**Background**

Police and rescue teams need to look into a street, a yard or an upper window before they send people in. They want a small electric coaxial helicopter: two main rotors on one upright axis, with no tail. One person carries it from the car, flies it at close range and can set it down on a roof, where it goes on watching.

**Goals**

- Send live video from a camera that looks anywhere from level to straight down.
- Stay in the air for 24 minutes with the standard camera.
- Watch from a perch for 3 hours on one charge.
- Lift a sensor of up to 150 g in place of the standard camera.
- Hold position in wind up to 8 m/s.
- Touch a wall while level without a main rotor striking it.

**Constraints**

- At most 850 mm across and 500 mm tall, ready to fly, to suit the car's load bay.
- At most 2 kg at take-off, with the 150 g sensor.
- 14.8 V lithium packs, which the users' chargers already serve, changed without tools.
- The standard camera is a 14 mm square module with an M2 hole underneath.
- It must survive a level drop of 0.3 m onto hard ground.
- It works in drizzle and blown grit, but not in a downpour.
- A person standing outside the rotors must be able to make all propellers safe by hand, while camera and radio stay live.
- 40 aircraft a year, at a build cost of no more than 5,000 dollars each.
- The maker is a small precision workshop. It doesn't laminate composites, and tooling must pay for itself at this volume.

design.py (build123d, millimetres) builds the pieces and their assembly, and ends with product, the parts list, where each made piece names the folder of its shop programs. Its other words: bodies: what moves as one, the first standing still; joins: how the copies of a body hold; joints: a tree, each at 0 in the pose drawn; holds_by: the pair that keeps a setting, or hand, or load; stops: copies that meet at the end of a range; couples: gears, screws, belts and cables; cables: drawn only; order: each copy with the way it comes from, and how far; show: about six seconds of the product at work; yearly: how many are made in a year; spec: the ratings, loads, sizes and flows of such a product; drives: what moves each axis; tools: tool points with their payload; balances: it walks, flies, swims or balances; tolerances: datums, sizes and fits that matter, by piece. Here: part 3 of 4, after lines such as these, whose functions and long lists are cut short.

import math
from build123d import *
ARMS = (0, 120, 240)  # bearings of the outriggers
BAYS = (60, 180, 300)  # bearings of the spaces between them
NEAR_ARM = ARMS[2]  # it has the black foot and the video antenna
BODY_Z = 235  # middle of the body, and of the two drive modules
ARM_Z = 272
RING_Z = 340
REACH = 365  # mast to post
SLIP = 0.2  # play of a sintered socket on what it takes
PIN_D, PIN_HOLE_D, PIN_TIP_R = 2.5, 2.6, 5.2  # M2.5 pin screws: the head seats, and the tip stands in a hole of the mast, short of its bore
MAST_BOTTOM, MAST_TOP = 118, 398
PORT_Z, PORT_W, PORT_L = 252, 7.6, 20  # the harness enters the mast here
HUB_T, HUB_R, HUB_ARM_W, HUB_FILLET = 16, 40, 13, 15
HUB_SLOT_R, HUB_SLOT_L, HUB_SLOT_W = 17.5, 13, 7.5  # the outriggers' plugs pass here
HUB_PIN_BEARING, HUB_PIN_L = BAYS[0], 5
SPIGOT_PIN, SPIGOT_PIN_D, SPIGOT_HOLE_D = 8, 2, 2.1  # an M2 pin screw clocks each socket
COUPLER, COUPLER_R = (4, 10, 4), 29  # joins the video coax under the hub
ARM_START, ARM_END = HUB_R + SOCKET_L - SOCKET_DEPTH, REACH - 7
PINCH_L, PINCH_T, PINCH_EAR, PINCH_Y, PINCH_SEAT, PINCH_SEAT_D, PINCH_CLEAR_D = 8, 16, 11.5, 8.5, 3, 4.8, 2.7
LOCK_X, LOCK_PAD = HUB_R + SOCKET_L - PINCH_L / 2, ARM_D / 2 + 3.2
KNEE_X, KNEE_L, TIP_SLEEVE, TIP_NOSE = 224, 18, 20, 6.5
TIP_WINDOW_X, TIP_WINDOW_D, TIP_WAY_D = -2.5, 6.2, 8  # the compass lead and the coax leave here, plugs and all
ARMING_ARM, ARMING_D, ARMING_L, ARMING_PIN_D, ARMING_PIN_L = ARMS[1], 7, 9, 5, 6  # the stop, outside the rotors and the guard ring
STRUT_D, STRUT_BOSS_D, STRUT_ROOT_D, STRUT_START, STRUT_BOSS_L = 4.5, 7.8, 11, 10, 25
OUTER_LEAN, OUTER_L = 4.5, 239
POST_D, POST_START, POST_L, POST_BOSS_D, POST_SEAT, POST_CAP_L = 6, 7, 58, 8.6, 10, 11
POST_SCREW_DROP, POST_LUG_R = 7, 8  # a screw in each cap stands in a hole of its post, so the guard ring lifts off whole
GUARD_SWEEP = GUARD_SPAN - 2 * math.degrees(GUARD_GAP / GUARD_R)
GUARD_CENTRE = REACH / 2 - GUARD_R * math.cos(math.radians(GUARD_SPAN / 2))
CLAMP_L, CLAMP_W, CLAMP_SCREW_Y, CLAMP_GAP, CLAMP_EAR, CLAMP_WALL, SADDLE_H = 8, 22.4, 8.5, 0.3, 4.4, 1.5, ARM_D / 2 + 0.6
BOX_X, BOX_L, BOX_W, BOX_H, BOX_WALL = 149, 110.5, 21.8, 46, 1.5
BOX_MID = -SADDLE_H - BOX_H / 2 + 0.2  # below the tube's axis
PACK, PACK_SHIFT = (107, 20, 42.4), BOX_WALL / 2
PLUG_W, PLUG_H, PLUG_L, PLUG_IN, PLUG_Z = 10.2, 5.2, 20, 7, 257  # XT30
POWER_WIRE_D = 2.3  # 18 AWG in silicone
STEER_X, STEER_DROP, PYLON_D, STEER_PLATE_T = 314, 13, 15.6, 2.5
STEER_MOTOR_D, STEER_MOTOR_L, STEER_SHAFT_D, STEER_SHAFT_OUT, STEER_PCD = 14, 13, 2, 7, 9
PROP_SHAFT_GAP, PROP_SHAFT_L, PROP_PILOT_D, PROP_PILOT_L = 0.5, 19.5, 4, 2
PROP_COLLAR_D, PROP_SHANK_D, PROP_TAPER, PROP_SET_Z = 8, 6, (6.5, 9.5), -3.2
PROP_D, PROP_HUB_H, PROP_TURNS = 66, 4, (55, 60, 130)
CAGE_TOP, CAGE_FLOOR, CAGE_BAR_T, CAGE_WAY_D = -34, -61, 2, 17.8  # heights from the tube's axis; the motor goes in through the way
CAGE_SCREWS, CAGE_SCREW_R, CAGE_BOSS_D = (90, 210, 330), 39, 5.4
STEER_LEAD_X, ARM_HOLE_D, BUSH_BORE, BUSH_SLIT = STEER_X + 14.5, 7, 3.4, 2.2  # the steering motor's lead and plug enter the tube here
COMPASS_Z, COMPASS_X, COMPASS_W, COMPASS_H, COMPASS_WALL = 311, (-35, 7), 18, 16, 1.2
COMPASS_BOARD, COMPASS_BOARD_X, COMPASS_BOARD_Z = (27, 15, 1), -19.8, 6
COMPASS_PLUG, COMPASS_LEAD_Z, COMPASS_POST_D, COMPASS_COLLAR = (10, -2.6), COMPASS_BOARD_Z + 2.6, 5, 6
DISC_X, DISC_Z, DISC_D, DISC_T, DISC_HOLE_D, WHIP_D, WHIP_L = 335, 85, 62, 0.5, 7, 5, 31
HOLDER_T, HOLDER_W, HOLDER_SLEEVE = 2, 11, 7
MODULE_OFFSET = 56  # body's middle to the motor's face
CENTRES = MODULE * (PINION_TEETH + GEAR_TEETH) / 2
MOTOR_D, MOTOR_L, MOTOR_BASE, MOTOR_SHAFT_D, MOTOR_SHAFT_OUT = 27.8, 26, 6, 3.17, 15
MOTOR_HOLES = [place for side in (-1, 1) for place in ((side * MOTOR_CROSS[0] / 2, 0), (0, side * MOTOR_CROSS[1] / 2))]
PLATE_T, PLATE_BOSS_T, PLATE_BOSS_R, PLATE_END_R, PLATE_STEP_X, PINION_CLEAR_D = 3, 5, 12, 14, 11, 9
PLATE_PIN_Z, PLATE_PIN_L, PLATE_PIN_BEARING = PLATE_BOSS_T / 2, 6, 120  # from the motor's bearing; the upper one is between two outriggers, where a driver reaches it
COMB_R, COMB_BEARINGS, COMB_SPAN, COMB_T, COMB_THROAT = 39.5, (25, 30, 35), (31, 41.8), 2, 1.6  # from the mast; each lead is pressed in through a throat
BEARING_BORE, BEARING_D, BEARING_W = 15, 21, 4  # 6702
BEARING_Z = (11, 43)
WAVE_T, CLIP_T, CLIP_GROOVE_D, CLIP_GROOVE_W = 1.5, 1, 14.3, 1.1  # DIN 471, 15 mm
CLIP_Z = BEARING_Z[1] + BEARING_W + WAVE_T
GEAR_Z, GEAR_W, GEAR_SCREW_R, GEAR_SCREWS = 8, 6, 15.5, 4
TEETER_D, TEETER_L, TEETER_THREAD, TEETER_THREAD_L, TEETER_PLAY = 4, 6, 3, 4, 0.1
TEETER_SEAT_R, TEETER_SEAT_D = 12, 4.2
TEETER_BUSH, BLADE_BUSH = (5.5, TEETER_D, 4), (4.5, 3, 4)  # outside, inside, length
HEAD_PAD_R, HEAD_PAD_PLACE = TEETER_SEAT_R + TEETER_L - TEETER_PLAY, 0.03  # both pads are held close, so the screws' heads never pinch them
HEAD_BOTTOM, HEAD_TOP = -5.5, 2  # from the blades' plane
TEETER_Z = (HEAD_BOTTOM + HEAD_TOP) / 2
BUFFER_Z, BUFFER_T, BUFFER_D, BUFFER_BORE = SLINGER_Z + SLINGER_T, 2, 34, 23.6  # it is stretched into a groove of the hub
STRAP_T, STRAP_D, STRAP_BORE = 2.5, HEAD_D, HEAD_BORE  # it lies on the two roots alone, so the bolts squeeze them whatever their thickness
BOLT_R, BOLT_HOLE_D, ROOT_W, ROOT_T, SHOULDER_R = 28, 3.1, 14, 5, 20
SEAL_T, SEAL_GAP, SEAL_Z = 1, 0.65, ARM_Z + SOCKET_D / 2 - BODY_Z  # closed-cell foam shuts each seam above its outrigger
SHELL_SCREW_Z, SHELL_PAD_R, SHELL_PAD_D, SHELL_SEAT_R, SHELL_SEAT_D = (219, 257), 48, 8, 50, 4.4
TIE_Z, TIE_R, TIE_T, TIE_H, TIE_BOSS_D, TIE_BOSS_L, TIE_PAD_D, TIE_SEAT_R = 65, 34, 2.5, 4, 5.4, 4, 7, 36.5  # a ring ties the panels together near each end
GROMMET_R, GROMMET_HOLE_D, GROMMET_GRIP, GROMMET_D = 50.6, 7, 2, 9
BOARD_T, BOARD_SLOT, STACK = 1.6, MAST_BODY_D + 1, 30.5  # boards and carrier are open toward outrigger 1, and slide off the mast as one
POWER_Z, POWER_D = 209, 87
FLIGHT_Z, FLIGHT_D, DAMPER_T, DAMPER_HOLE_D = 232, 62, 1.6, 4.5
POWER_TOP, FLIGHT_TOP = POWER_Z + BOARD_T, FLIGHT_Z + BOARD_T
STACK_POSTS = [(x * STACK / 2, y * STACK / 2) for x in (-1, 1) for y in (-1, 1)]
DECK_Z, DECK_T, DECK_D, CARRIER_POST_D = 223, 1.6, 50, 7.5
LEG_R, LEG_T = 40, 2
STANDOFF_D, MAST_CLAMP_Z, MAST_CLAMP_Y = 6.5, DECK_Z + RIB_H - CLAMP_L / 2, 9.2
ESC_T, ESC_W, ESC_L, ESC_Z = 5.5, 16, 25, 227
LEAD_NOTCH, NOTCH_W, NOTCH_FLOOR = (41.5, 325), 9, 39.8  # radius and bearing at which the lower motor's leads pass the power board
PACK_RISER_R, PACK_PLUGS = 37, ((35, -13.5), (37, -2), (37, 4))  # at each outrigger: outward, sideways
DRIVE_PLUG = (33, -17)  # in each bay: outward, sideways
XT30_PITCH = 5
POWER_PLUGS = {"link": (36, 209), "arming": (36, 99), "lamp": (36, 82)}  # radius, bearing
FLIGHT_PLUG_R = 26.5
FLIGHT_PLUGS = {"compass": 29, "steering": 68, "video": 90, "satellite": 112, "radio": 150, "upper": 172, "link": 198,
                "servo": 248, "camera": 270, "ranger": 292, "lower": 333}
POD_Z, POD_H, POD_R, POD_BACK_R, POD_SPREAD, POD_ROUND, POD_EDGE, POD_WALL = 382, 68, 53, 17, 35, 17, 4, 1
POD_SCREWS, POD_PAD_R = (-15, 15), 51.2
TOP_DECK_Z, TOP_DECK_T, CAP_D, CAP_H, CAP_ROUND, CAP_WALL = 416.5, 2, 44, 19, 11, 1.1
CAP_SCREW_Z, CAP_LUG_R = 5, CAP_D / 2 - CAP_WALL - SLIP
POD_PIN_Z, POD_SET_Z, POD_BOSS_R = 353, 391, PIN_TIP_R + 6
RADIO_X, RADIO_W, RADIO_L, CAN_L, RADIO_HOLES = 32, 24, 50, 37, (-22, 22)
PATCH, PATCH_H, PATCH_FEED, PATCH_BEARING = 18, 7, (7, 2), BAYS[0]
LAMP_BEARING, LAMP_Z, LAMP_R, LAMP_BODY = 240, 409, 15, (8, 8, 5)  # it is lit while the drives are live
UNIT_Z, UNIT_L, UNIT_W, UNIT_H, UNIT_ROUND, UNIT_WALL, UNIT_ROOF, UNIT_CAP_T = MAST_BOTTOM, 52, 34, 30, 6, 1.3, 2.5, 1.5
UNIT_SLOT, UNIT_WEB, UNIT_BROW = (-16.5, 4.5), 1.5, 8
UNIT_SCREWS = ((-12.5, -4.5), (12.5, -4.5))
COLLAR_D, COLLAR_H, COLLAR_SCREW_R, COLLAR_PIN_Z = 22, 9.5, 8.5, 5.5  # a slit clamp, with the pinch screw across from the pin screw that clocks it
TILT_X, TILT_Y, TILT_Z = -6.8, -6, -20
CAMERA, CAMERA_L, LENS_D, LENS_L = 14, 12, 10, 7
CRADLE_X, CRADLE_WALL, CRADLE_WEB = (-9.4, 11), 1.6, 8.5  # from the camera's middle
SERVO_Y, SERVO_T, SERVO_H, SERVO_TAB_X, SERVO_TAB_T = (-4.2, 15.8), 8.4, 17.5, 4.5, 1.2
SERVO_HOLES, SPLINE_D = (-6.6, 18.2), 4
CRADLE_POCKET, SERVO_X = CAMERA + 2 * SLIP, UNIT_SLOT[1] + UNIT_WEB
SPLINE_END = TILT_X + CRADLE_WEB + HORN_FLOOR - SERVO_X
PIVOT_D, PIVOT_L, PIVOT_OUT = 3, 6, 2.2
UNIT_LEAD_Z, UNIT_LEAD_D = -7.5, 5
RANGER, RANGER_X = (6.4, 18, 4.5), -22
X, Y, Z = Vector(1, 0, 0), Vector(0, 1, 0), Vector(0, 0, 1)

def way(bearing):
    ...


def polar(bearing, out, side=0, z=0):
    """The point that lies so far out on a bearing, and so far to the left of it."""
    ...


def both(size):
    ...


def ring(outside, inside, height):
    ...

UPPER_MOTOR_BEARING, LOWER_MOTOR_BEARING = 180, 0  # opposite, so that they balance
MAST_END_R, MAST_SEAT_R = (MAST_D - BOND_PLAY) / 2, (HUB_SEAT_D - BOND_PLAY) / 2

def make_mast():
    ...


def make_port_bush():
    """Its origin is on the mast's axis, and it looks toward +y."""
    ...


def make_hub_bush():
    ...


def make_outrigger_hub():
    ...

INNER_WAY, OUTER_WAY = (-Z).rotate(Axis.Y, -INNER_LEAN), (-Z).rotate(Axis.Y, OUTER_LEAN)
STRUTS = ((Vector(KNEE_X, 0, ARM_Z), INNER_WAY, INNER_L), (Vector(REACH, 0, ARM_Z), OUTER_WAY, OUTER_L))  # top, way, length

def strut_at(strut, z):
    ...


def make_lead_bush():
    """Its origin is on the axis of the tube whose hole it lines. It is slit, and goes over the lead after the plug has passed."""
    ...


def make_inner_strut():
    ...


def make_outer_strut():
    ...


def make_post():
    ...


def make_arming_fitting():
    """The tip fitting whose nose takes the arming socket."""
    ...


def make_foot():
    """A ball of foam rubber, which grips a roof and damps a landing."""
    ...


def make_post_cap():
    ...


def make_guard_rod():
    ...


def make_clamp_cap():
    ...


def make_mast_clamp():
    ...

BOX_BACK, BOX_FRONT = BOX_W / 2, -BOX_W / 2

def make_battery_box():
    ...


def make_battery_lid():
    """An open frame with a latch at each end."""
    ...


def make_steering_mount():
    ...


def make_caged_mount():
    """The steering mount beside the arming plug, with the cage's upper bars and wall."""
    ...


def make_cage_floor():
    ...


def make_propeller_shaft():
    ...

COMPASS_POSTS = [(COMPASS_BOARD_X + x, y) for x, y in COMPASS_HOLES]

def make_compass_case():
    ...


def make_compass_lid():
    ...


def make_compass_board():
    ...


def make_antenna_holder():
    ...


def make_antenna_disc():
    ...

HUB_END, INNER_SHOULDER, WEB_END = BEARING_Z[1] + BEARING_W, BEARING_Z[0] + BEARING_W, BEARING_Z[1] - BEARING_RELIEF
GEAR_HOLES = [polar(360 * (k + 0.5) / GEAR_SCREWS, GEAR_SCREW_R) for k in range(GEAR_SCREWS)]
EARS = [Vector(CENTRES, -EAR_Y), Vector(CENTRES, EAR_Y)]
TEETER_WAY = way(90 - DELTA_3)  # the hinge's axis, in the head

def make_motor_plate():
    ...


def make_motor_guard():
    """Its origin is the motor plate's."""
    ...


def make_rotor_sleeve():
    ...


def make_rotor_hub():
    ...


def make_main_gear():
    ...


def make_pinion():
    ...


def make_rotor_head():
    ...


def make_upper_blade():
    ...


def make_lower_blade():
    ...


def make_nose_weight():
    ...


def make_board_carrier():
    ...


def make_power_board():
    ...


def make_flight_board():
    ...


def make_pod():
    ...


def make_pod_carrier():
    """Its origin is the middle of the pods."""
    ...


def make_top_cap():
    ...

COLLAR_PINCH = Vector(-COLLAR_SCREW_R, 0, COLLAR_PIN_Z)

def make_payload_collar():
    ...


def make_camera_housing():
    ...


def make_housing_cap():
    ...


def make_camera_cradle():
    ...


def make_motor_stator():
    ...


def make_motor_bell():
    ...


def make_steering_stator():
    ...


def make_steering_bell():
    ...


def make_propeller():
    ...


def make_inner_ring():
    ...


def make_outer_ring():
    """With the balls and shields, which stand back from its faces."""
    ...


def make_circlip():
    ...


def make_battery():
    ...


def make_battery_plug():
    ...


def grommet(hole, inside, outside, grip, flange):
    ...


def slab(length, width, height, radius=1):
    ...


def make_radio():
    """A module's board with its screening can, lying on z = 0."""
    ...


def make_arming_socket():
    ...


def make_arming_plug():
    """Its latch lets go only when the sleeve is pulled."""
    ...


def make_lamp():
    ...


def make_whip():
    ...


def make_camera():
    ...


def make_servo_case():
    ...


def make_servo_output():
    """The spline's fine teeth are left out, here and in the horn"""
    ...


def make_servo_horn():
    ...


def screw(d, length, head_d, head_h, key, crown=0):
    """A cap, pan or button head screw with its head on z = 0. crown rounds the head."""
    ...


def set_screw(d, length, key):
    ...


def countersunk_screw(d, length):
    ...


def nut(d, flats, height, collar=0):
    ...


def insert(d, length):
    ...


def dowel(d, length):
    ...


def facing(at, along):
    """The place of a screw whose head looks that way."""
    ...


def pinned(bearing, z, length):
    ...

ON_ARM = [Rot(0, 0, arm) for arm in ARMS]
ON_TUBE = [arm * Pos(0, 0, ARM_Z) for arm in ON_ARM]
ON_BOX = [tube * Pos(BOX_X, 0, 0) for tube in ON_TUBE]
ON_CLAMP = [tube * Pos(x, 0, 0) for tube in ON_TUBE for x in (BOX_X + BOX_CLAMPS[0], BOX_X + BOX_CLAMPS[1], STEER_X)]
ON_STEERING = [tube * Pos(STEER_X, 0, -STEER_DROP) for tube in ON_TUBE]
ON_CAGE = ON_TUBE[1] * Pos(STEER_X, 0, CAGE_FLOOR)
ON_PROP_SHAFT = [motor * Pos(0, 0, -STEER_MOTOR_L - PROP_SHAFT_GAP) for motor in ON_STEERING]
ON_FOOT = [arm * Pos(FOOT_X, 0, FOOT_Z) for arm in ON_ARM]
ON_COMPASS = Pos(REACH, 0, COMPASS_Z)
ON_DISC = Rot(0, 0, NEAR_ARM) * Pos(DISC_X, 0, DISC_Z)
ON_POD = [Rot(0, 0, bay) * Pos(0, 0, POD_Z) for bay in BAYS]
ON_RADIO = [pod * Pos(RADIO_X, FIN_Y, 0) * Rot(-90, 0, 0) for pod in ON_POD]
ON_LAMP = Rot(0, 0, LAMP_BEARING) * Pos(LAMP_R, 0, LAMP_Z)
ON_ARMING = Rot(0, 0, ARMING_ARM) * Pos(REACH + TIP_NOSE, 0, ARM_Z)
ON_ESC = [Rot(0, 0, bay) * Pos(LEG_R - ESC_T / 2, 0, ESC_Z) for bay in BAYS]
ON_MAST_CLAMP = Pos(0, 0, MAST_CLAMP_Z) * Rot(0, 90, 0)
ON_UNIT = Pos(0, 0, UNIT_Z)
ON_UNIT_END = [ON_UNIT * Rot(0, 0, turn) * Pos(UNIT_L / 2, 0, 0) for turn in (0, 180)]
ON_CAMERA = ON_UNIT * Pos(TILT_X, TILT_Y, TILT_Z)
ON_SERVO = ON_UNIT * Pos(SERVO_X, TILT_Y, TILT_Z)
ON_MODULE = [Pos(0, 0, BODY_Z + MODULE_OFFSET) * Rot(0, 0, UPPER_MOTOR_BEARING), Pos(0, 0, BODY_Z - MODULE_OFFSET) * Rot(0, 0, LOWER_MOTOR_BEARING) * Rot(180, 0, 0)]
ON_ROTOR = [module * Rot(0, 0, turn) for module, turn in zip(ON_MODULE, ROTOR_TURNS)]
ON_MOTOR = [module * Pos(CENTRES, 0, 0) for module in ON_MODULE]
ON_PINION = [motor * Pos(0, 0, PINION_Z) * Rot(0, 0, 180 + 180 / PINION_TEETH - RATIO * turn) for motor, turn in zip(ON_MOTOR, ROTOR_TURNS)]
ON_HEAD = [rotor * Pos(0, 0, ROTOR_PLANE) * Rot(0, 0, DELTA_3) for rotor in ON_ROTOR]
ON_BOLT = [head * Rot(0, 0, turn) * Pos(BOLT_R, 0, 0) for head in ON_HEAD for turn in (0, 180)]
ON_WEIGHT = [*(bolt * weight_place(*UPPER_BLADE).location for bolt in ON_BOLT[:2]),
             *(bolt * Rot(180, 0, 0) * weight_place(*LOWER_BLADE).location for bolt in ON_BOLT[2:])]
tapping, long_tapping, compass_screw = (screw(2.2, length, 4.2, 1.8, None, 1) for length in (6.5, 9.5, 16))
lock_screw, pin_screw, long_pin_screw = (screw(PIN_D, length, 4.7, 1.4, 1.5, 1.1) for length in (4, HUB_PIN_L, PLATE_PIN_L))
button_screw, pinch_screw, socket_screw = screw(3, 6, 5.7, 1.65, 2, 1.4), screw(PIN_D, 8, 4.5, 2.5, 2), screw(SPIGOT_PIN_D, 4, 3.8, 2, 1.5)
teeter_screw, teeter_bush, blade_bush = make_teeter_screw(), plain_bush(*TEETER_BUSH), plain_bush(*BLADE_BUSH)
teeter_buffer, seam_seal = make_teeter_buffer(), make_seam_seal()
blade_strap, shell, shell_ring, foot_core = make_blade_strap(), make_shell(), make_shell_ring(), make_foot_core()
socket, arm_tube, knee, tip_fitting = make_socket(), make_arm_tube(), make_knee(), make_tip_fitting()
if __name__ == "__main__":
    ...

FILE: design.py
    inner_strut, outer_strut, foot, post, post_cap, guard_rod = make_inner_strut(), make_outer_strut(), make_foot(), make_post(), make_post_cap(), make_guard_rod()
    battery_box, battery_lid, battery, battery_plug, tube_cap = make_battery_box(), make_battery_lid(), make_battery(), make_battery_plug(), make_clamp_cap()
    steering_mount, steering_stator, steering_bell = make_steering_mount(), make_steering_stator(), make_steering_bell()
    propeller_shaft, propeller = make_propeller_shaft(), make_propeller()
    motor_plate, rotor_sleeve, rotor_hub = make_motor_plate(), make_rotor_sleeve(), make_rotor_hub()
    motor_stator, motor_bell, main_gear, pinion, rotor_head = make_motor_stator(), make_motor_bell(), make_main_gear(), make_pinion(), make_rotor_head()
    inner_ring, outer_ring = make_inner_ring(), make_outer_ring()
    wave_washer, circlip = ring(17.1, BEARING_BORE + 0.2, WAVE_T), make_circlip()  # the washer's waves are left out
    upper_blade, lower_blade, nose_weight, pod, housing_cap = make_upper_blade(), make_lower_blade(), make_nose_weight(), make_pod(), make_housing_cap()
    blade_bolt, blade_nut, gear_screw = screw(3, 16, 5.7, 1.65, 2, 1.4), nut(3, 5.5, 2.4, 1.6), screw(2, 10, 3.8, 2, 1.5)
    steering_screw, propeller_screw, shaft_screw = screw(2, 5, 3.8, 2, 1.5), screw(2, 8, 3.8, 2, 1.5), set_screw(2, 3, 0.9)
    shell_screw, flight_screw = screw(2, 6, 4, 1.6, None, 0.9), screw(3, 8, 5.7, 1.65, 2, 1.4)
    board_insert, shell_insert, pod_insert = insert(3, 4), insert(2, 3), insert(2.5, 4)
    damper, lead_grommet = grommet(DAMPER_HOLE_D, 3.1, 7, BOARD_T, DAMPER_T), grommet(GROMMET_HOLE_D, 5, GROMMET_D, GROMMET_GRIP, 1.2)
    port_bush, hub_bush, lead_bush = make_port_bush(), make_hub_bush(), make_lead_bush()
    controller, radio = slab(ESC_T, ESC_W, ESC_L, 1.5), make_radio()
    assembly = Compound(children=[
        Pos(0, 0, MAST_BOTTOM) * make_mast(),  # Mast-1
        Pos(0, 0, ARM_Z) * make_outrigger_hub(),  # Outrigger hub-1
        pinned(HUB_PIN_BEARING, ARM_Z, HUB_PIN_L) * pin_screw,  # Hub pin screw-1
        *[Pos(0, 0, PORT_Z) * Rot(0, 0, turn) * port_bush for turn in (0, 180)],  # Port bush
        *[tube * Pos(HUB_SLOT_R, 0, -HUB_T / 2) * hub_bush for tube in ON_TUBE],  # Hub bush
        *[tube * Pos(STEER_LEAD_X, 0, 0) * lead_bush for tube in ON_TUBE],  # Lead bush
        ON_TUBE[2] * Pos(COUPLER_R, 0, -HUB_T / 2 - COUPLER[2]) * slab(*COUPLER, 0.5),  # Coax coupler-1
        *[tube * Pos(HUB_R, 0, 0) * Rot(0, 90, 0) * socket for tube in ON_TUBE],  # Socket
        *[tube * Pos(HUB_R - SPIGOT_PIN, 0, HUB_T / 2) * socket_screw for tube in ON_TUBE],  # Socket pin screw
        *[tube * Pos(ARM_START, 0, 0) * arm_tube for tube in ON_TUBE],  # Arm tube
        *[tube * facing((LOCK_X, -LOCK_PAD, 0), -Y) * lock_screw for tube in ON_TUBE],  # Lock screw
        *[tube * Pos(LOCK_X, PINCH_Y, PINCH_SEAT) * pinch_screw for tube in ON_TUBE],  # Pinch screw
        *[tube * Pos(KNEE_X, 0, 0) * knee for tube in ON_TUBE],  # Knee
        *[tube * Pos(REACH, 0, 0) * tip_fitting for tube in ON_TUBE[::2]],  # Tip fitting
        ON_TUBE[1] * Pos(REACH, 0, 0) * make_arming_fitting(),  # Arming fitting-1
        *[tube * facing(X * KNEE_X + INNER_WAY * STRUT_START, INNER_WAY) * inner_strut for tube in ON_TUBE],  # Inner strut
        *[tube * facing(X * REACH + OUTER_WAY * STRUT_START, OUTER_WAY) * outer_strut for tube in ON_TUBE],  # Outer strut
        *[place * foot_core for place in ON_FOOT],  # Foot core
        *[place * foot for place in ON_FOOT[:2]],  # Yellow foot
        ON_FOOT[2] * foot,  # Black foot-1
        *[tube * Pos(REACH, 0, POST_START) * post for tube in ON_TUBE],  # Post
        *[arm * Pos(REACH, 0, RING_Z) * post_cap for arm in ON_ARM],  # Post cap
        *[arm * facing((REACH - POST_LUG_R, 0, RING_Z - POST_SCREW_DROP), -X) * tapping for arm in ON_ARM],  # Post cap screw
        *[Rot(0, 0, bay) * Pos(GUARD_CENTRE, 0, RING_Z) * Rot(0, 0, -GUARD_SWEEP / 2) * guard_rod for bay in BAYS],  # Guard rod
        *[box * battery_box for box in ON_BOX],  # Battery box

        *[box * Pos(0, BOX_FRONT, BOX_MID) * battery_lid for box in ON_BOX],  # Battery lid
        *[box * Pos(0, -PACK_SHIFT, BOX_MID) * battery for box in ON_BOX],  # Battery
        *[box * Pos(PLUG_IN - PACK[0] / 2, 0, PLUG_Z - ARM_Z) * battery_plug for box in ON_BOX],  # Battery plug
        *[clamp * tube_cap for clamp in ON_CLAMP],  # Clamp cap
        *[clamp * Pos(0, y, CLAMP_GAP + CLAMP_EAR) * long_tapping for clamp in ON_CLAMP for y in (-CLAMP_SCREW_Y, CLAMP_SCREW_Y)],  # Clamp screw
        *[tube * Pos(STEER_X, 0, 0) * steering_mount for tube in ON_TUBE[::2]],  # Steering mount
        ON_TUBE[1] * Pos(STEER_X, 0, 0) * make_caged_mount(),  # Caged mount-1
        ON_CAGE * make_cage_floor(),  # Cage floor-1
        *[ON_CAGE * facing(polar(bearing, CAGE_SCREW_R, 0, -CAGE_BAR_T), -Z) * tapping for bearing in CAGE_SCREWS],  # Cage screw
        *[motor * steering_stator for motor in ON_STEERING],  # Steering motor stator
        *[motor * steering_bell for motor in ON_STEERING],  # Steering motor bell
        *[motor * Pos(x, 0, STEER_PLATE_T) * steering_screw for motor in ON_STEERING for x in both(STEER_PCD)],  # Steering motor screw
        *[shaft * propeller_shaft for shaft in ON_PROP_SHAFT],  # Propeller shaft
        *[shaft * facing(side * (STEER_SHAFT_D / 2 + 3) + Z * PROP_SET_Z, side) * shaft_screw for shaft in ON_PROP_SHAFT for side in (X, -X)],  # Shaft set screw
        *[shaft * Pos(0, 0, -PROP_SHAFT_L) * Rot(0, 0, turn) * propeller for shaft, turn in zip(ON_PROP_SHAFT, PROP_TURNS)],  # Propeller
        *[shaft * facing(-Z * (PROP_SHAFT_L + PROP_HUB_H), -Z) * propeller_screw for shaft in ON_PROP_SHAFT],  # Propeller screw
        ON_COMPASS * make_compass_case(),  # Compass case-1
        ON_COMPASS * Pos(COMPASS_BOARD_X, 0, COMPASS_BOARD_Z) * make_compass_board(),  # Compass board-1
        ON_COMPASS * Pos(0, 0, COMPASS_H) * make_compass_lid(),  # Compass lid-1
        *[ON_COMPASS * Pos(x, y, COMPASS_H + COMPASS_WALL) * compass_screw for x, y in COMPASS_POSTS],  # Compass screw
        ON_COMPASS * facing((0, POST_LUG_R, -COMPASS_COLLAR / 2), Y) * tapping,  # Compass pin screw-1
        ON_DISC * make_antenna_holder(),  # Antenna holder-1
        ON_DISC * Pos(0, 0, -DISC_T) * make_antenna_disc(),  # Antenna disc-1
        ON_DISC * Pos(0, 0, -DISC_T) * make_whip(),  # Video antenna-1
        ON_DISC * Pos(0, 0, HOLDER_T) * nut(WHIP_D, 8, 2.5),  # Antenna nut-1
        *[module * motor_plate for module in ON_MODULE],  # Motor plate
        *[module * rotor_sleeve for module in ON_MODULE],  # Rotor sleeve
        *[module * pinned(PLATE_PIN_BEARING, PLATE_PIN_Z, PLATE_PIN_L) * long_pin_screw for module in ON_MODULE],  # Plate pin screw
        *[motor * motor_stator for motor in ON_MOTOR],  # Main motor stator
        *[motor * motor_bell for motor in ON_MOTOR],  # Main motor bell
        *[motor * Pos(x, y, PLATE_T) * button_screw for motor in ON_MOTOR for x, y in MOTOR_HOLES],  # Main motor screw
        ON_MODULE[0] * make_motor_guard(),  # Motor guard-1
        *[ON_MODULE[0] * Pos(ear + Z * PLATE_T) * long_tapping for ear in EARS],  # Motor guard screw
        *[place * pinion for place in ON_PINION],  # Pinion
        *[rotor * rotor_hub for rotor in ON_ROTOR],  # Rotor hub
        *[rotor * Pos(0, 0, BUFFER_Z) * teeter_buffer for rotor in ON_ROTOR],  # Teeter buffer
        *[rotor * Pos(0, 0, z) * inner_ring for rotor in ON_ROTOR for z in BEARING_Z],  # Bearing inner ring
        *[rotor * Pos(0, 0, z) * outer_ring for rotor in ON_ROTOR for z in BEARING_Z],  # Bearing outer ring
        *[rotor * Pos(0, 0, GEAR_Z) * main_gear for rotor in ON_ROTOR],  # Main gear
        *[rotor * facing(at + Z * GEAR_Z, -Z) * gear_screw for rotor in ON_ROTOR for at in GEAR_HOLES],  # Gear screw
        *[module * Pos(0, 0, HUB_END) * wave_washer for module in ON_MODULE],  # Wave washer
        *[module * Pos(0, 0, CLIP_Z) * circlip for module in ON_MODULE],  # Retaining ring
        *[head * rotor_head for head in ON_HEAD],  # Rotor head
        *[head * facing(side * HEAD_PAD_R + Z * TEETER_Z, -side) * teeter_bush for head in ON_HEAD for side in (TEETER_WAY, -TEETER_WAY)],  # Teeter bush
        *[head * facing(side * (TEETER_SEAT_R + TEETER_L) + Z * TEETER_Z, side) * teeter_screw for head in ON_HEAD for side in (TEETER_WAY, -TEETER_WAY)],  # Teeter screw
        *[bolt * Pos(0, 0, -BLADE_BUSH[2] / 2) * blade_bush for bolt in ON_BOLT],  # Blade bush
        *[bolt * upper_blade for bolt in ON_BOLT[:2]],  # Upper blade
        *[bolt * Rot(180, 0, 0) * lower_blade for bolt in ON_BOLT[2:]],  # Lower blade
        *[place * nose_weight for place in ON_WEIGHT],  # Nose weight
        *[head * Pos(0, 0, ROOT_T / 2) * blade_strap for head in ON_HEAD],  # Blade strap
        *[bolt * Pos(0, 0, ROOT_T / 2 + STRAP_T) * blade_bolt for bolt in ON_BOLT],  # Blade bolt
        *[bolt * facing(Z * HEAD_BOTTOM, -Z) * blade_nut for bolt in ON_BOLT],  # Blade nut
        *[Pos(0, 0, BODY_Z) * Rot(0, 0, bay) * shell for bay in BAYS],  # Shell
        *[facing(polar(bay, SHELL_SEAT_R, 0, z), way(bay)) * shell_screw for bay in BAYS for z in SHELL_SCREW_Z],  # Shell screw
        *[arm * Pos(0, SEAL_GAP / 2, BODY_Z) * Rot(90, 0, 0) * seam_seal for arm in ON_ARM],  # Seam seal
        *[Pos(0, 0, BODY_Z + z) * shell_ring for z in (TIE_Z, -TIE_Z)],  # Shell ring
        *[facing(polar(bay, TIE_SEAT_R, 0, BODY_Z + z), way(bay)) * tapping for bay in BAYS for z in (TIE_Z, -TIE_Z)],  # Ring screw
        *[facing(polar(bay, SHELL_PAD_R, 0, z), way(bay)) * shell_insert for bay in BAYS for z in SHELL_SCREW_Z],  # Shell insert
        *[facing(polar(arm, GROMMET_R - GROMMET_GRIP / 2, 0, PLUG_Z), way(arm)) * lead_grommet for arm in ARMS],  # Lead grommet
        Pos(0, 0, DECK_Z) * make_board_carrier(),  # Board carrier-1
        ON_MAST_CLAMP * make_mast_clamp(),  # Mast clamp-1
        *[ON_MAST_CLAMP * Pos(0, y, CLAMP_GAP + CLAMP_EAR) * long_tapping for y in (-MAST_CLAMP_Y, MAST_CLAMP_Y)],  # Mast clamp screw
        Pos(0, 0, POWER_Z) * make_power_board(),  # Power board-1
        Pos(0, 0, FLIGHT_Z) * make_flight_board(),  # Flight board-1
        *[facing((x, y, z), up) * board_insert for z, up in ((POWER_TOP, -Z), (FLIGHT_Z - DAMPER_T, Z)) for x, y in STACK_POSTS],  # Board insert
        *[facing((x, y, POWER_Z), -Z) * button_screw for x, y in STACK_POSTS],  # Power board screw
        *[Pos(x, y, FLIGHT_Z) * damper for x, y in STACK_POSTS],  # Damper
        *[Pos(x, y, FLIGHT_TOP + DAMPER_T) * flight_screw for x, y in STACK_POSTS],  # Flight board screw
        ON_ESC[0] * controller,  # Steering controller-1
        *[place * controller for place in ON_ESC[1:]],  # Speed controller
        Pos(0, 0, POD_Z) * make_pod_carrier(),  # Pod carrier-1
        *[facing(polar(arm, POD_BOSS_R, 0, z), way(arm)) * pod_insert for arm, z in zip(ARMS, (POD_PIN_Z, POD_SET_Z))],  # Pod carrier insert
        pinned(ARMS[0], POD_PIN_Z, PLATE_PIN_L) * long_pin_screw,  # Pod pin screw-1
        facing(polar(ARMS[1], MAST_END_R + 6, 0, POD_SET_Z), way(ARMS[1])) * set_screw(PIN_D, 6, 1.3),  # Pod carrier screw-1
        *[place * pod for place in ON_POD],  # Pod
        *[place * facing((POD_R - SLIP, 0, z), X) * tapping for place in ON_POD for z in POD_SCREWS],  # Pod screw
        ON_RADIO[0] * radio,  # Satellite receiver-1
        ON_RADIO[1] * radio,  # Command radio-1
        ON_RADIO[2] * radio,  # Video transmitter-1
        *[place * Pos(0, y, BOARD_T) * tapping for place in ON_RADIO for y in RADIO_HOLES],  # Radio screw
        Pos(0, 0, TOP_DECK_Z + TOP_DECK_T) * Rot(0, 0, PATCH_BEARING - 45) * slab(PATCH, PATCH, PATCH_H),  # Satellite antenna-1
        Pos(0, 0, TOP_DECK_Z) * make_top_cap(),  # Top cap-1
        *[facing(polar(arm, CAP_D / 2, 0, TOP_DECK_Z + CAP_SCREW_Z), way(arm)) * tapping for arm in ARMS],  # Cap screw
        ON_LAMP * make_lamp(),  # Warning lamp-1
        ON_ARMING * make_arming_socket(),  # Arming socket-1
        ON_ARMING * make_arming_plug(),  # Arming plug-1
        ON_UNIT * make_payload_collar(),  # Payload collar-1
        ON_UNIT * facing((COLLAR_D / 2, 0, COLLAR_PIN_Z), X) * screw(PIN_D, 6, 5, 2.1, None, 1.1),  # Collar pin screw-1
        ON_UNIT * facing(COLLAR_PINCH - Y * PINCH_SEAT, -Y) * pinch_screw,  # Collar pinch screw-1
        ON_UNIT * make_camera_housing(),  # Camera housing-1
        *[ON_UNIT * facing((0, y, -UNIT_ROOF), -Z) * propeller_screw for y in (-COLLAR_SCREW_R, COLLAR_SCREW_R)],  # Collar screw
        *[end * housing_cap for end in ON_UNIT_END],  # Housing cap
        *[end * facing((UNIT_CAP_T, y, z), X) * tapping for end in ON_UNIT_END for y, z in UNIT_SCREWS],  # Housing screw
        ON_SERVO * make_servo_case(),  # Servo case-1
        ON_SERVO * make_servo_output(),  # Servo output-1
        *[ON_SERVO * facing((SERVO_TAB_X + SERVO_TAB_T, y, 0), X) * tapping for y in SERVO_HOLES],  # Servo screw
        ON_CAMERA * make_servo_horn(),  # Servo horn-1
        ON_CAMERA * make_camera_cradle(),  # Camera cradle-1
        ON_CAMERA * facing(X * CRADLE_POCKET / 2, -X) * countersunk_screw(2, 5),  # Cradle screw-1
        ON_CAMERA * make_camera(),  # Camera-1
        ON_CAMERA * facing(-Z * (CAMERA / 2 + CRADLE_WALL), -Z) * screw(2, 4, 4, 1.6, None, 0.9),  # Camera screw-1
        ON_UNIT * facing((UNIT_SLOT[0] + PIVOT_OUT, TILT_Y, TILT_Z), -X) * dowel(PIVOT_D, PIVOT_L),  # Pivot pin-1
        ON_UNIT * Pos(RANGER_X, 0, UNIT_WALL - UNIT_H) * slab(*RANGER),  # Range finder-1
    ])


# ================================================================ product
def made(name, material, finish, folder=None, **words):
    return {name: {"folder": folder or name.lower().replace(" ", "_"), "material": material, "finish": finish, **words}}


def bought(names, what, **words):
    return {name: {"bought": what, **words} for name in names.split(", ")}


def copies(name, *numbers):
    return [f"{name}-{k}" for k in numbers]


def share(name, k, each):
    """The copies of a piece that belong to the k-th of several like groups."""
    return copies(name, *range(each * (k - 1) + 1, each * k + 1))


def tapped(d, pitch, at, along, depth, male=False):
    return {"male": male, "d": d, "pitch": pitch, "from": list(Vector(at)), "to": list(Vector(at) + along * depth)}


def put(names, along=None, travel=0, **words):
    step = {"put": names if isinstance(names, list) else [names], **words}
    return {**step, "from": list(along), "travel": travel} if along is not None else step


def group(name, *steps):
    return {"group": name, "steps": list(steps)}


def heading(place, along):
    return (place * Pos(along)).position - place.position


AL, HARD_AL, PINION_STEEL, DARK = "aluminium 6061-T6", "aluminium 7075-T6", "stainless steel 303", "#1c1e24 plastic"
BRIGHT, ANODISED = "aluminium", "#1c1e24 anodised aluminium"
FEET = ("Yellow foot-1", "Yellow foot-2", "Black foot-1")
TIPS = ("Tip fitting-1", "Arming fitting-1", "Tip fitting-2")
MOUNTS = ("Steering mount-1", "Caged mount-1", "Steering mount-2")
RADIOS = ("Satellite receiver-1", "Command radio-1", "Video transmitter-1")
CONTROLLERS = ("Steering controller-1", "Speed controller-1", "Speed controller-2")
BLADES = ("Upper blade-1", "Upper blade-2", "Lower blade-1", "Lower blade-2")
LEVELS = ("upper", "lower")
MAIN_MOTOR = "brushless outrunner motor 28 x 26 with a cooling fan in its bell, 1450 rpm/V, 14.8 V 150 W"
STEERING_MOTOR = "brushless outrunner motor 14 x 13, 2000 rpm/V, 14.8 V 25 W"
SERVO = "sub-micro servo 20 x 8.4, metal gears, 5 V 1 W, 0.1 N m"
BEARING = "ball bearing 6702-ZZ 15x21x4"


def outrigger_steps(k):
    """Outrigger k is built aside: its leg, then the tube, then all that is clamped to the tube."""
    near = ARMS[k - 1] == NEAR_ARM
    antenna = [
        group("antenna", put("Antenna holder-1"), put("Antenna disc-1", -Z, 10), put("Video antenna-1", -Z, 15), put("Antenna nut-1", Z, 10))]
    inner, outer, out = (heading(ON_ARM[k - 1], v) for v in (-INNER_WAY, -OUTER_WAY, X))
    leg = [put(f"Foot core-{k}"), put(FEET[k - 1], -Z, 25), put(f"Outer strut-{k}", outer, 30)]
    leg += [*antenna, put("@antenna", outer, OUTER_L), put(f"Inner strut-{k}", inner, 100)] if near else [put(f"Inner strut-{k}", inner, 30)]
    compass = [
        put("Compass case-1", Z, 40), put("Compass pin screw-1", Y, 10), put("Compass board-1", Z, 20), put("Compass lid-1", Z, 30),
        put(copies("Compass screw", 1, 2), Z, 20)]
    arming = [put("Arming socket-1", out, 12)] if ARMS[k - 1] == ARMING_ARM else []
    cage = [put("Cage floor-1", -Z, 10), put(share("Cage screw", 1, 3), -Z, 12)] if ARMS[k - 1] == ARMING_ARM else []
    return group(
        f"outrigger {k}", *leg, put(f"Knee-{k}", inner, 20), put(TIPS[k - 1], outer, 20), put(f"Arm tube-{k}", -out, 150),
        put(f"Post-{k}", Z, 15), *(compass if k == 1 else []), *arming,
        group(f"steering unit {k}", put(MOUNTS[k - 1]),
              group(f"steering motor {k}", put([f"Steering motor stator-{k}", f"Steering motor bell-{k}"]), put(f"Propeller shaft-{k}", -Z, 10),
                    put(f"Shaft set screw-{2 * k - 1}", out, 8), put(f"Shaft set screw-{2 * k}", -out, 8)),
              put(f"@steering motor {k}", -Z, 50), put(share("Steering motor screw", k, 2), Z, 20),
              put(f"Propeller-{k}", -Z, 20), put(f"Propeller screw-{k}", -Z, 25), *cage),
        put(f"@steering unit {k}", -Z, 8), put(f"Clamp cap-{3 * k}", Z, 10), put(share("Clamp screw", 3 * k, 2), Z, 12), put(f"Lead bush-{k}", -Z, 6),
        put(f"Battery box-{k}", -Z, 10), put(copies("Clamp cap", 3 * k - 2, 3 * k - 1), Z, 10), put(share("Clamp screw", k, 6)[:4], Z, 12))


def module_steps(k):
    """Drive module k is built aside and pinned to the mast."""
    out = heading(ON_MODULE[k - 1], Z)
    first, second = ([f"Bearing outer ring-{n}", f"Bearing inner ring-{n}"] for n in (2 * k, 2 * k - 1))
    guard = [put("Motor guard-1", -out, 30), put(share("Motor guard screw", 1, 2), out, 12)] if k == 1 else []
    return [
        group(f"drive module {k}", put(f"Motor plate-{k}"), put(f"Rotor sleeve-{k}", out, 10),
              group(f"motor {k}", put([f"Main motor stator-{k}", f"Main motor bell-{k}"]), put(f"Pinion-{k}", out, 12)),
              put(f"@motor {k}", -out, 20), put(share("Main motor screw", k, 4), out, 15), *guard,
              group(f"hub {k}", put(f"Rotor hub-{k}"), put(first, out, 8), put(second, -out, 8),
                    put(f"Main gear-{k}", -out, 8), put(share("Gear screw", k, GEAR_SCREWS), -out, 14)),
              put(f"@hub {k}", out, 50), put(f"Wave washer-{k}", out, 8), put(f"Retaining ring-{k}", out, 6)),
        put(f"@drive module {k}", out, 130), put(f"Plate pin screw-{k}", heading(ON_MODULE[k - 1], way(PLATE_PIN_BEARING)), 10)]


def rotor_steps(k):
    out, pad = heading(ON_HEAD[k - 1], Z), heading(ON_HEAD[k - 1], TEETER_WAY)
    blades = [step for n in (2 * k - 1, 2 * k) for step in (
        group(f"blade {n}", put(f"Nose weight-{n}"), put(BLADES[n - 1], out, 15), put(f"Blade bush-{n}", out, 6)), put(f"@blade {n}", out, 8))]
    return [
        group(f"rotor {k}", put(f"Rotor head-{k}"), put(f"Teeter bush-{2 * k - 1}", pad, 6), put(f"Teeter bush-{2 * k}", -pad, 6), *blades,
              put(f"Blade strap-{k}", out, 8), put(share("Blade bolt", k, 2), out, 20), put(share("Blade nut", k, 2), -out, 8)),
        put(f"Teeter buffer-{k}", out, 80), put(f"@rotor {k}", out, 100), put(f"Teeter screw-{2 * k - 1}", pad, 12), put(f"Teeter screw-{2 * k}", -pad, 12)]


def shell_steps(k):
    out = way(BAYS[k - 1])
    return [group(f"panel {k}", put(f"Shell-{k}"), put(f"Seam seal-{k}", way(ARMS[k - 1] - 90), 5)),
            put(f"@panel {k}", out, 60), put(share("Shell screw", k, 2) + share("Ring screw", k, 2), out, 10)]


def pod_steps(k):
    out, left = way(BAYS[k - 1]), way(BAYS[k - 1] + 90)
    return [put(RADIOS[k - 1], left, 15), put(share("Radio screw", k, 2), left, 12)], [put(f"Pod-{k}", out, 40), put(share("Pod screw", k, 2), out, 12)]


THREE = (1, 2, 3)
ORDER = [
    put("Mast-1"),
    group("hub", put("Outrigger hub-1"), *(put(f"Socket-{k}", way(arm), 16) for k, arm in zip(THREE, ARMS)),
          put(share("Socket pin screw", 1, 3), Z, 8), put(share("Hub bush", 1, 3), -Z, 6), put("Coax coupler-1", -Z, 6)),
    put("@hub", Z, 140), put("Hub pin screw-1", way(HUB_PIN_BEARING), 10), put("Port bush-1", Y, 8), put("Port bush-2", -Y, 8),
    group("boards", put("Board carrier-1"), put(share("Board insert", 1, 4), -Z, 8), put(share("Board insert", 2, 4), Z, 8),
          *(put(share("Shell insert", k, 2), way(bay), 6) for k, bay in zip(THREE, BAYS)),
          group("flight board", put("Flight board-1"), put(share("Damper", 1, 4), Z, 8)),
          put("@flight board", Z, 55), put(share("Flight board screw", 1, 4), Z, 12),
          *(put(name, path=[list(way(bay) * -2), list(Z * 55)]) for name, bay in zip(CONTROLLERS, BAYS)),
          put("Power board-1", -Z, 20), put(share("Power board screw", 1, 4), -Z, 10)),
    *module_steps(1), *module_steps(2), put("@boards", -X, 80), put("Mast clamp-1", X, 50), put(share("Mast clamp screw", 1, 2), X, 45),
    # While the body is open, the outriggers' leads are plugged in, and the mast's leads are plugged in and drawn out to its two ends.
    *(step for k, arm in zip(THREE, ARMS) for step in (
        outrigger_steps(k), put(f"@outrigger {k}", way(arm), 30), put(f"Lock screw-{k}", way(arm - 90), 8), put(f"Pinch screw-{k}", Z, 12))),
    put("Shell ring-1", Z, 110), put("Shell ring-2", -Z, 60),
    *shell_steps(1), put("Lead grommet-1", way(ARMS[0] - 90), 10), put("Lead grommet-2", way(ARMS[1] + 90), 10),
    *shell_steps(2), put("Lead grommet-3", way(ARMS[2] + 90), 10), *shell_steps(3),
    *rotor_steps(1), *rotor_steps(2),
    # The top module and the lower unit go on open, take their plugs, and are shut afterwards.
    group("top module", put("Pod carrier-1"), *(put(f"Pod carrier insert-{k}", way(ARMS[k - 1]), 8) for k in (1, 2)),
          put("Warning lamp-1", way(LAMP_BEARING), 12), *(step for k in THREE for step in pod_steps(k)[0]), put("Satellite antenna-1", Z, 10)),
    put("@top module", Z, 60), put("Pod pin screw-1", way(ARMS[0]), 12), put("Pod carrier screw-1", way(ARMS[1]), 12),
    *(step for k in THREE for step in pod_steps(k)[1]), put("Top cap-1", Z, 15), *(put(f"Cap screw-{k}", way(arm), 10) for k, arm in zip(THREE, ARMS)),
    group("lower unit", put("Camera housing-1"), put("Payload collar-1", Z, 8), put(share("Collar screw", 1, 2), -Z, 35),
          group("cradle", put("Camera cradle-1"), put("Servo horn-1", X, 5)), put("@cradle", -Z, 22),
          put(["Servo case-1", "Servo output-1"], X, 28), put(share("Servo screw", 1, 2), X, 25),
          put("Cradle screw-1", path=[[-6, 0, 0], [0, -16, 0]]), put("Pivot pin-1", -X, 15), put("Camera-1", -Y, 20), put("Camera screw-1", -Z, 8),
          put("Range finder-1", -X, 10)),
    put("@lower unit", -Z, 12), put("Collar pin screw-1", X, 10), put("Collar pinch screw-1", -Y, 12),
    put("Housing cap-1", X, 6), put(share("Housing screw", 1, 2), X, 10), put("Housing cap-2", -X, 6), put(share("Housing screw", 2, 2), -X, 10),
    *(put(f"Post cap-{k}", Z, 15) for k in THREE), *(put(f"Post cap screw-{k}", -way(arm), 10) for k, arm in zip(THREE, ARMS)),
    *(put(f"Guard rod-{k}", Z, 8) for k in THREE),
    *(step for k, arm in zip(THREE, ARMS) for step in (
        put(f"Battery-{k}", way(arm - 90), 25), put(f"Battery lid-{k}", way(arm - 90), 26), put(f"Battery plug-{k}", -way(arm), 10))),
    put("Arming plug-1", way(ARMING_ARM), 10)]


# ================================================================ cables
def lead(d, finish, *corners, cores=1, ends_on="frame"):
    """A cable in straight runs from corner to corner, bent at a little over three diameters."""
    points = [Vector(corner) for corner in corners]
    runs = [(b - a).normalized() for a, b in zip(points, points[1:])]
    through = [(points[0], runs[0])]
    for corner, before, after in zip(points[1:], runs, runs[1:]):
        reach = max(3.1 * d * math.tan(math.radians(before.get_angle(after)) / 2), 2)
        through += [(corner - before * reach, before), (corner + after * reach, after)]
    through = [p for p, q in zip(through, [*through[1:], (points[-1],)]) if (p[0] - q[0]).length > 1.5 or p is through[0]]
    return {"d": d, "cores": cores, "finish": finish, "through": [*(["frame", list(p), list(run)] for p, run in through), [ends_on, list(points[-1]), list(runs[-1])]]}


def upright(at, *heights):
    return [Vector(at[0], at[1], z) for z in heights]


def plug_at(name):
    return tuple(polar(FLIGHT_PLUGS[name], FLIGHT_PLUG_R))


def power_plug_at(name):
    return tuple(polar(*POWER_PLUGS[name][::-1]))


RED, BLACK, GREY = "red rubber", "black rubber", "grey rubber"
ESC_R, ESC_TOP = LEG_R - ESC_T / 2, ESC_Z + ESC_L
STEER_BASE_Z = ARM_Z - STEER_DROP - 2
MOTOR_LEAD_Z = MODULE_OFFSET - 3.5
LANE = 1.3  # two leads lie one above the other in each outrigger
COUPLER_Z = ARM_Z - HUB_T / 2 - COUPLER[2] / 2


def battery_lead(arm, plug, side, finish):
    back, pin = BOX_X - PACK[0] / 2 + PLUG_IN - PLUG_L, side * XT30_PITCH / 2
    return lead(POWER_WIRE_D, finish, *(polar(arm, *corner) for corner in (
        (back + PLUG_L, pin, PLUG_Z), (back - 5, pin, PLUG_Z), (back - 15, side * 1.8, PLUG_Z - 4), (GROMMET_R + 7, side * 1.2, PLUG_Z),
        (PACK_RISER_R, side * 1.2, PLUG_Z), (PACK_RISER_R, side * 1.2, FLIGHT_Z + 14), (plug[0], plug[1] + pin, FLIGHT_Z - 2), (plug[0], plug[1] + pin, POWER_TOP))))


def controller_lead(bay, side, finish):
    pin, z = tuple(polar(bay, DRIVE_PLUG[0], DRIVE_PLUG[1] + side * XT30_PITCH / 2)), ESC_TOP - 8 - side * 2.5
    return lead(POWER_WIRE_D, finish, *upright(pin, POWER_TOP, z), polar(bay, ESC_R - 0.5, -ESC_W / 2, z))


def phase_lead(*corners, motor_bearing, entry, z):
    """One of a main motor's three leads, which enters its base at that angle."""
    return lead(POWER_WIRE_D, BLACK, *corners, polar(motor_bearing, CENTRES, 0, z) + way(motor_bearing + entry) * MOTOR_D / 2)


def upper_phase(n):
    """Sideways out of the controller, and up through the guard's two combs."""
    riser, top, z = tuple(polar(UPPER_MOTOR_BEARING + COMB_BEARINGS[n + 1], COMB_R)), ESC_TOP - 8 - 3.5 * n, BODY_Z + MOTOR_LEAD_Z
    return phase_lead(polar(BAYS[1], ESC_R, ESC_W / 2, top), *upright(riser, top, z - 0.5), motor_bearing=UPPER_MOTOR_BEARING, entry=56 + 11 * n, z=z)


def lower_phase(n):
    riser, top, z = tuple(polar(LEAD_NOTCH[1] + 3.5 * n, LEAD_NOTCH[0])), ESC_TOP - 12 + 3.5 * n, BODY_Z - MOTOR_LEAD_Z
    return phase_lead(polar(BAYS[2], ESC_R, ESC_W / 2, top), *upright(riser, top, z + 4.5), motor_bearing=LOWER_MOTOR_BEARING, entry=-68 + 12 * n, z=z)


def through_socket(arm, riser_r, z, side):
    """Up through the hub's slot, and into the socket, above or below its axis."""
    return upright(tuple(polar(arm, riser_r)), z, ARM_Z + side * LANE)


def to_tip(arm, z):
    """The lower lead in an outrigger, which goes round the steering lead's way out."""
    return [*through_socket(arm, 19, z, -1), *(polar(arm, r, side, ARM_Z - LANE) for r, side in (
        (STEER_X - 20, 0), (STEER_X, 2.3), (STEER_LEAD_X + 6, 2.3), (REACH - 14, 0)))]

def out_of_tip(arm):
    return [polar(arm, REACH + TIP_WINDOW_X, side, ARM_Z - LANE) for side in (0, -10)]


def steering_lead(arm, side, *round_mast):
    z = ESC_TOP + 6.5
    return lead(2, BLACK, *upright(tuple(polar(BAYS[0], ESC_R, side)), ESC_TOP, z), *((x, y, z) for x, y in round_mast), *through_socket(arm, 14.5, z, 1),
                *upright(tuple(polar(arm, STEER_LEAD_X)), ARM_Z + LANE, STEER_BASE_Z), polar(arm, STEER_X + STEER_MOTOR_D / 2, 0, STEER_BASE_Z), cores=3)


def signal_lead(name, bay, side, cores):
    return lead(1.2, GREY, *upright(plug_at(name), FLIGHT_TOP, ESC_TOP - 5), polar(bay, LEG_R - ESC_T, side, ESC_TOP - 5), cores=cores)


def into_mast(start, floor, lane, z):
    """Up from a board, and in at the port to a lane of the mast's bore."""
    return [*upright(start, floor, z), (lane[0], math.copysign(13, start[1]), z), (*lane, z)]


def into_pod(bay, out, side, z):
    """Over the carrier's back plate, and down to the module."""
    return [polar(bay, r, side, height) for r, height in ((POD_BACK_R - 4, z), (out, z), (out, POD_Z + CAN_L / 2))]


def pod_lead(name, bay, lane, z):
    return lead(1.7, GREY, *into_mast(plug_at(name), FLIGHT_TOP, lane, z), (*lane, LAMP_Z), *into_pod(bay, RADIO_X - 8, -1, LAMP_Z), cores=4)


def unit_lead(name, lane, *corners, ends_on="frame"):
    return lead(1.3, GREY, *into_mast(plug_at(name), FLIGHT_TOP, lane, PORT_Z - 5.5), (*lane, UNIT_Z + UNIT_LEAD_Z), *corners, cores=3, ends_on=ends_on)


def beside_strut(z):
    return (strut_at(STRUTS[1], z) - Y * (STRUT_D / 2 + 0.8)).rotate(Axis.Z, NEAR_ARM)


# Rails
#   14.8 V battery, 13 A in hover, 38 A peak: three packs, each by XT30 plug and two 18 AWG leads to a 20 A fuse and an ideal diode of its own, so that
#       no pack charges another and a loose plug is dead. The flight board reads the mean of the three packs' volts
#   14.8 V drives, 37.5 A peak: from the diodes through the power board's switches, which are on only while the arming plug is in and the flight board
#       gives ENABLE. Pulling the plug cuts all five propeller motors within 50 ms; ENABLE is held for a second, which outlasts a restart of the processor.
#       A latch on the power board also holds the switches off. Only the arming plug going in while all three packs are live, as sensed ahead of their
#       diodes, sets it. Pulling the plug, losing any pack while ENABLE is off, or losing all power clears it
#   5 V, 1.2 A: the power board's step-down converter, by the link lead to the flight board, which passes it to radios, camera, servo and sensors
#   3.3 V, 0.15 A: the flight board's regulator, for processor, gyros and barometer, and through a resistor for the compass
#   No current flows back. All three controllers freewheel through their diodes, with neither braking nor synchronous rectification, so the air alone slows
#       a rotor. A coasting main motor gives 11.2 V at 2700 rpm of its rotor, which is less than flat packs hold the rail at (13.2 V)
# Loads
#   upper and lower main motor, 15 A peak each: a 20 A speed controller each (XT30 leads, signal lead), three 18 AWG leads; no brake or encoder.
#       The upper motor's leads are clipped to the outside of its guard; the lower motor's lie in the power board's notch, 9 mm from the bell
#   steering motors 1 to 3, 2.5 A peak each: the three-channel controller (XT30 leads, signal lead with a latching plug), a three-core lead inside each outrigger
#   tilt servo, camera, range finder: flight board, a lead each down the mast
#   command radio, video transmitter, satellite receiver: flight board, a lead each up the mast; coaxial leads to their antennas
#   compass: a bus of its own on the flight board, a screened lead inside outrigger 1 and up beside its post; the screen takes a fifth pin at the flight board
#   arming socket: power board, a red two-core lead inside outrigger 2; this lead and the link have latching plugs
#   warning lamp: the drive rail on the power board, a red two-core lead up the mast
# Each lead ends in a keyed plug in the body. The largest that passes an outrigger is the steering motor's, 6 x 3.4 mm, and its way is 7 mm at least.
# The video coax is taped to its strut; neither plugs nor tape are drawn
CABLES = [
    *(battery_lead(arm, plug, side, finish) for arm, plug in zip(ARMS, PACK_PLUGS) for side, finish in ((1, RED), (-1, BLACK))),
    *(controller_lead(bay, side, finish) for bay in BAYS for side, finish in ((1, RED), (-1, BLACK))),
    *(phase(n) for phase in (upper_phase, lower_phase) for n in (-1, 0, 1)),
    steering_lead(ARMS[0], -4), steering_lead(ARMS[1], 0), steering_lead(ARMS[2], 4, (-13, 22), (-23, 0)),
    signal_lead("steering", BAYS[0], 4, 4), signal_lead("upper", BAYS[1], -5, 2), signal_lead("lower", BAYS[2], 5, 2),
    lead(1.7, GREY, *upright(power_plug_at("link"), POWER_TOP, PORT_Z - 3), *upright(plug_at("link"), PORT_Z - 3, FLIGHT_TOP), cores=6),
    pod_lead("satellite", BAYS[0], (1.8, 2.1), PORT_Z + 3), pod_lead("radio", BAYS[1], (-1.8, 2.1), PORT_Z + 3), pod_lead("video", BAYS[2], (1.8, -2.1), PORT_Z - 1),
    lead(1.3, RED, *into_mast(power_plug_at("lamp"), POWER_TOP, (-1.8, -2.1), PORT_Z + 1), (-1.8, -2.1, LAMP_Z), polar(LAMP_BEARING, LAMP_R, 0, LAMP_Z), cores=2),
    lead(1.3, RED, *upright(power_plug_at("arming"), POWER_TOP, PORT_Z - 3), *to_tip(ARMING_ARM, PORT_Z - 3),
         polar(ARMING_ARM, REACH + TIP_NOSE - ARMING_L, 0, ARM_Z - LANE), cores=2),
    lead(1.1, BLACK, *upright(tuple(polar(PATCH_BEARING, *PATCH_FEED)), TOP_DECK_Z + TOP_DECK_T, LAMP_Z + 3),
         *into_pod(PATCH_BEARING, RADIO_X - 5, PATCH_FEED[1], LAMP_Z + 3)[1:], cores=2),
    lead(1.2, BLACK, *into_pod(BAYS[2], RADIO_X - 5, 2, LAMP_Z + 3)[:0:-1], *upright((0, 0), LAMP_Z + 3, PORT_Z + 2), (0, -11, PORT_Z + 2),
         polar(NEAR_ARM, COUPLER_R - 6, 13, COUPLER_Z - 2), *(polar(NEAR_ARM, COUPLER_R, side, COUPLER_Z) for side in (13, COUPLER[1] / 2)), cores=2),
    lead(1.2, BLACK, *(polar(NEAR_ARM, COUPLER_R, -side, COUPLER_Z) for side in (COUPLER[1] / 2, 10)), polar(NEAR_ARM, COUPLER_R - 3, -10, PORT_Z + 2),
         *to_tip(NEAR_ARM, PORT_Z + 2), *out_of_tip(NEAR_ARM), beside_strut(ARM_Z - 40), beside_strut(DISC_Z + 36),
         *upright(tuple(polar(NEAR_ARM, DISC_X)), DISC_Z + 17, DISC_Z - DISC_T + 7), cores=2),
    lead(1.6, BLACK, *upright(plug_at("compass"), FLIGHT_TOP, PORT_Z - 4), *to_tip(ARMS[0], PORT_Z - 4), *out_of_tip(ARMS[0]),
         *upright((REACH - 1, -6.3), COMPASS_Z - 12, COMPASS_Z + COMPASS_LEAD_Z), (REACH + COMPASS_BOARD_X + COMPASS_PLUG[0] + 1, -3.9, COMPASS_Z + COMPASS_LEAD_Z), cores=4),
    unit_lead("servo", (-1.8, -0.5), *upright((SERVO_X + SERVO_H - 3, -0.5), UNIT_Z + UNIT_LEAD_Z, UNIT_Z + TILT_Z + SERVO_T / 2)),
    unit_lead("ranger", (1.8, 1.2), *upright((RANGER_X, 1.2), UNIT_Z + UNIT_LEAD_Z, UNIT_Z - UNIT_H + UNIT_WALL + RANGER[2])),
    unit_lead("camera", (0, 2.8), *upright((TILT_X, 11), UNIT_Z + UNIT_LEAD_Z - 2, UNIT_Z + TILT_Z), (TILT_X, TILT_Y + CAMERA_L / 2, UNIT_Z + TILT_Z), ends_on="camera")]

product = {
    "name": "Coaxial reconnaissance micro helicopter",
    "yearly": 40,
    "balances": True,
    "pieces": {
        **made("Mast", HARD_AL, BRIGHT), **made("Outrigger hub", AL, BRIGHT), **made("Socket", HARD_AL, BRIGHT),
        **made("Arm tube", HARD_AL, ANODISED), **made("Inner strut", HARD_AL, ANODISED), **made("Outer strut", HARD_AL, ANODISED),
        **made("Post", HARD_AL, ANODISED),
        **made("Port bush", "PA12", DARK), **made("Hub bush", "PA12", DARK), **made("Lead bush", "PA12", DARK),
        **made("Knee", "PA12", DARK), **made("Tip fitting", "PA12", DARK), **made("Arming fitting", "PA12", DARK), **made("Post cap", "PA12", DARK),
        **made("Yellow foot", "foam", "#f5c832 plastic", "foot"), **made("Black foot", "foam", DARK, "foot"), **made("Foot core", "PA12", DARK),
        **made("Battery box", "PA12", DARK), **made("Battery lid", "PA12", DARK), **made("Clamp cap", "PA12", DARK),
        **made("Steering mount", "PA12", DARK), **made("Propeller shaft", AL, BRIGHT),
        **made("Caged mount", "PA12", DARK), **made("Cage floor", "PA12", DARK),
        **made("Compass case", "PA12", "#352e30 plastic"), **made("Compass lid", "PA12", "#352e30 plastic"), **made("Compass board", "FR4", "green"),
        **made("Antenna holder", "PA12", DARK), **made("Antenna disc", "aluminium 5052-H32", ANODISED),
        **made("Motor plate", AL, BRIGHT), **made("Rotor sleeve", HARD_AL, BRIGHT), **made("Rotor hub", HARD_AL, BRIGHT),
        **made("Main gear", "acetal (POM)", "white plastic"), **made("Pinion", PINION_STEEL, "stainless steel"),
        **made("Rotor head", HARD_AL, BRIGHT), **made("Blade strap", HARD_AL, BRIGHT), **made("Teeter buffer", "rubber EPDM", "black rubber"),
        **made("Motor guard", "PA12", "grey plastic"), **made("Seam seal", "foam", "black rubber"),
        **made("Upper blade", "PA6-GF30", "#30343c plastic"), **made("Lower blade", "PA6-GF30", "#30343c plastic"),
        **made("Shell", "PA12", "#1e1f24 paint"), **made("Shell ring", "PA12", "grey plastic"), **made("Mast clamp", "PA12", "grey plastic"),
        **made("Board carrier", "PA12", "grey plastic"), **made("Power board", "FR4", "green"), **made("Flight board", "FR4", "green"),
        **made("Pod carrier", "PA12", "#d6c8cc plastic"), **made("Pod", "PA12", "#262b31 plastic"), **made("Top cap", "PA12", "#45282e plastic"),
        **made("Payload collar", AL, BRIGHT), **made("Camera housing", "PA12", DARK), **made("Housing cap", "PA12", DARK), **made("Camera cradle", "PA12", DARK),
        **bought("Main motor stator", MAIN_MOTOR, finish="dark grey paint", grams=33, threads=[tapped(3, 0.5, at, -Z, 5) for at in MOTOR_HOLES]),
        **bought("Main motor bell", MAIN_MOTOR, finish="steel", grams=22),
        **bought("Steering motor stator", STEERING_MOTOR, finish="black paint", grams=4.5, threads=[tapped(2, 0.4, (x, 0), -Z, 3.5) for x in both(STEER_PCD)]),
        **bought("Steering motor bell", STEERING_MOTOR, finish="black paint", grams=3),
        **bought("Guard rod", "pultruded carbon fibre rod 2 x 730", finish=DARK, material="carbon fibre", grams=3.6, flexible=True),
        **bought("Propeller", "two-blade propeller 66 mm", finish="#30343c plastic", material="PC", grams=0.9),
        **bought("Bearing inner ring, Bearing outer ring", BEARING, finish="steel", grams=1.7),
        **bought("Wave washer", "wave spring washer 15.2 x 17.1, 30 N at 1.5 mm", finish="steel", material="stainless spring steel 301", grams=0.1),
        **bought("Retaining ring", "retaining ring circlip DIN 471 15x1", finish="steel", material="stainless spring steel 301", grams=0.7, flexible=True),
        **bought("Servo case", SERVO, finish="dark grey plastic", grams=5.5),
        **bought("Servo output", SERVO, finish="brass", grams=0.5, threads=[tapped(2, 0.4, X * SPLINE_END, X, 4.5)]),
        **bought("Servo horn", "servo horn with one arm, for a 4 mm spline", finish="white plastic", material="PA6", grams=0.1),
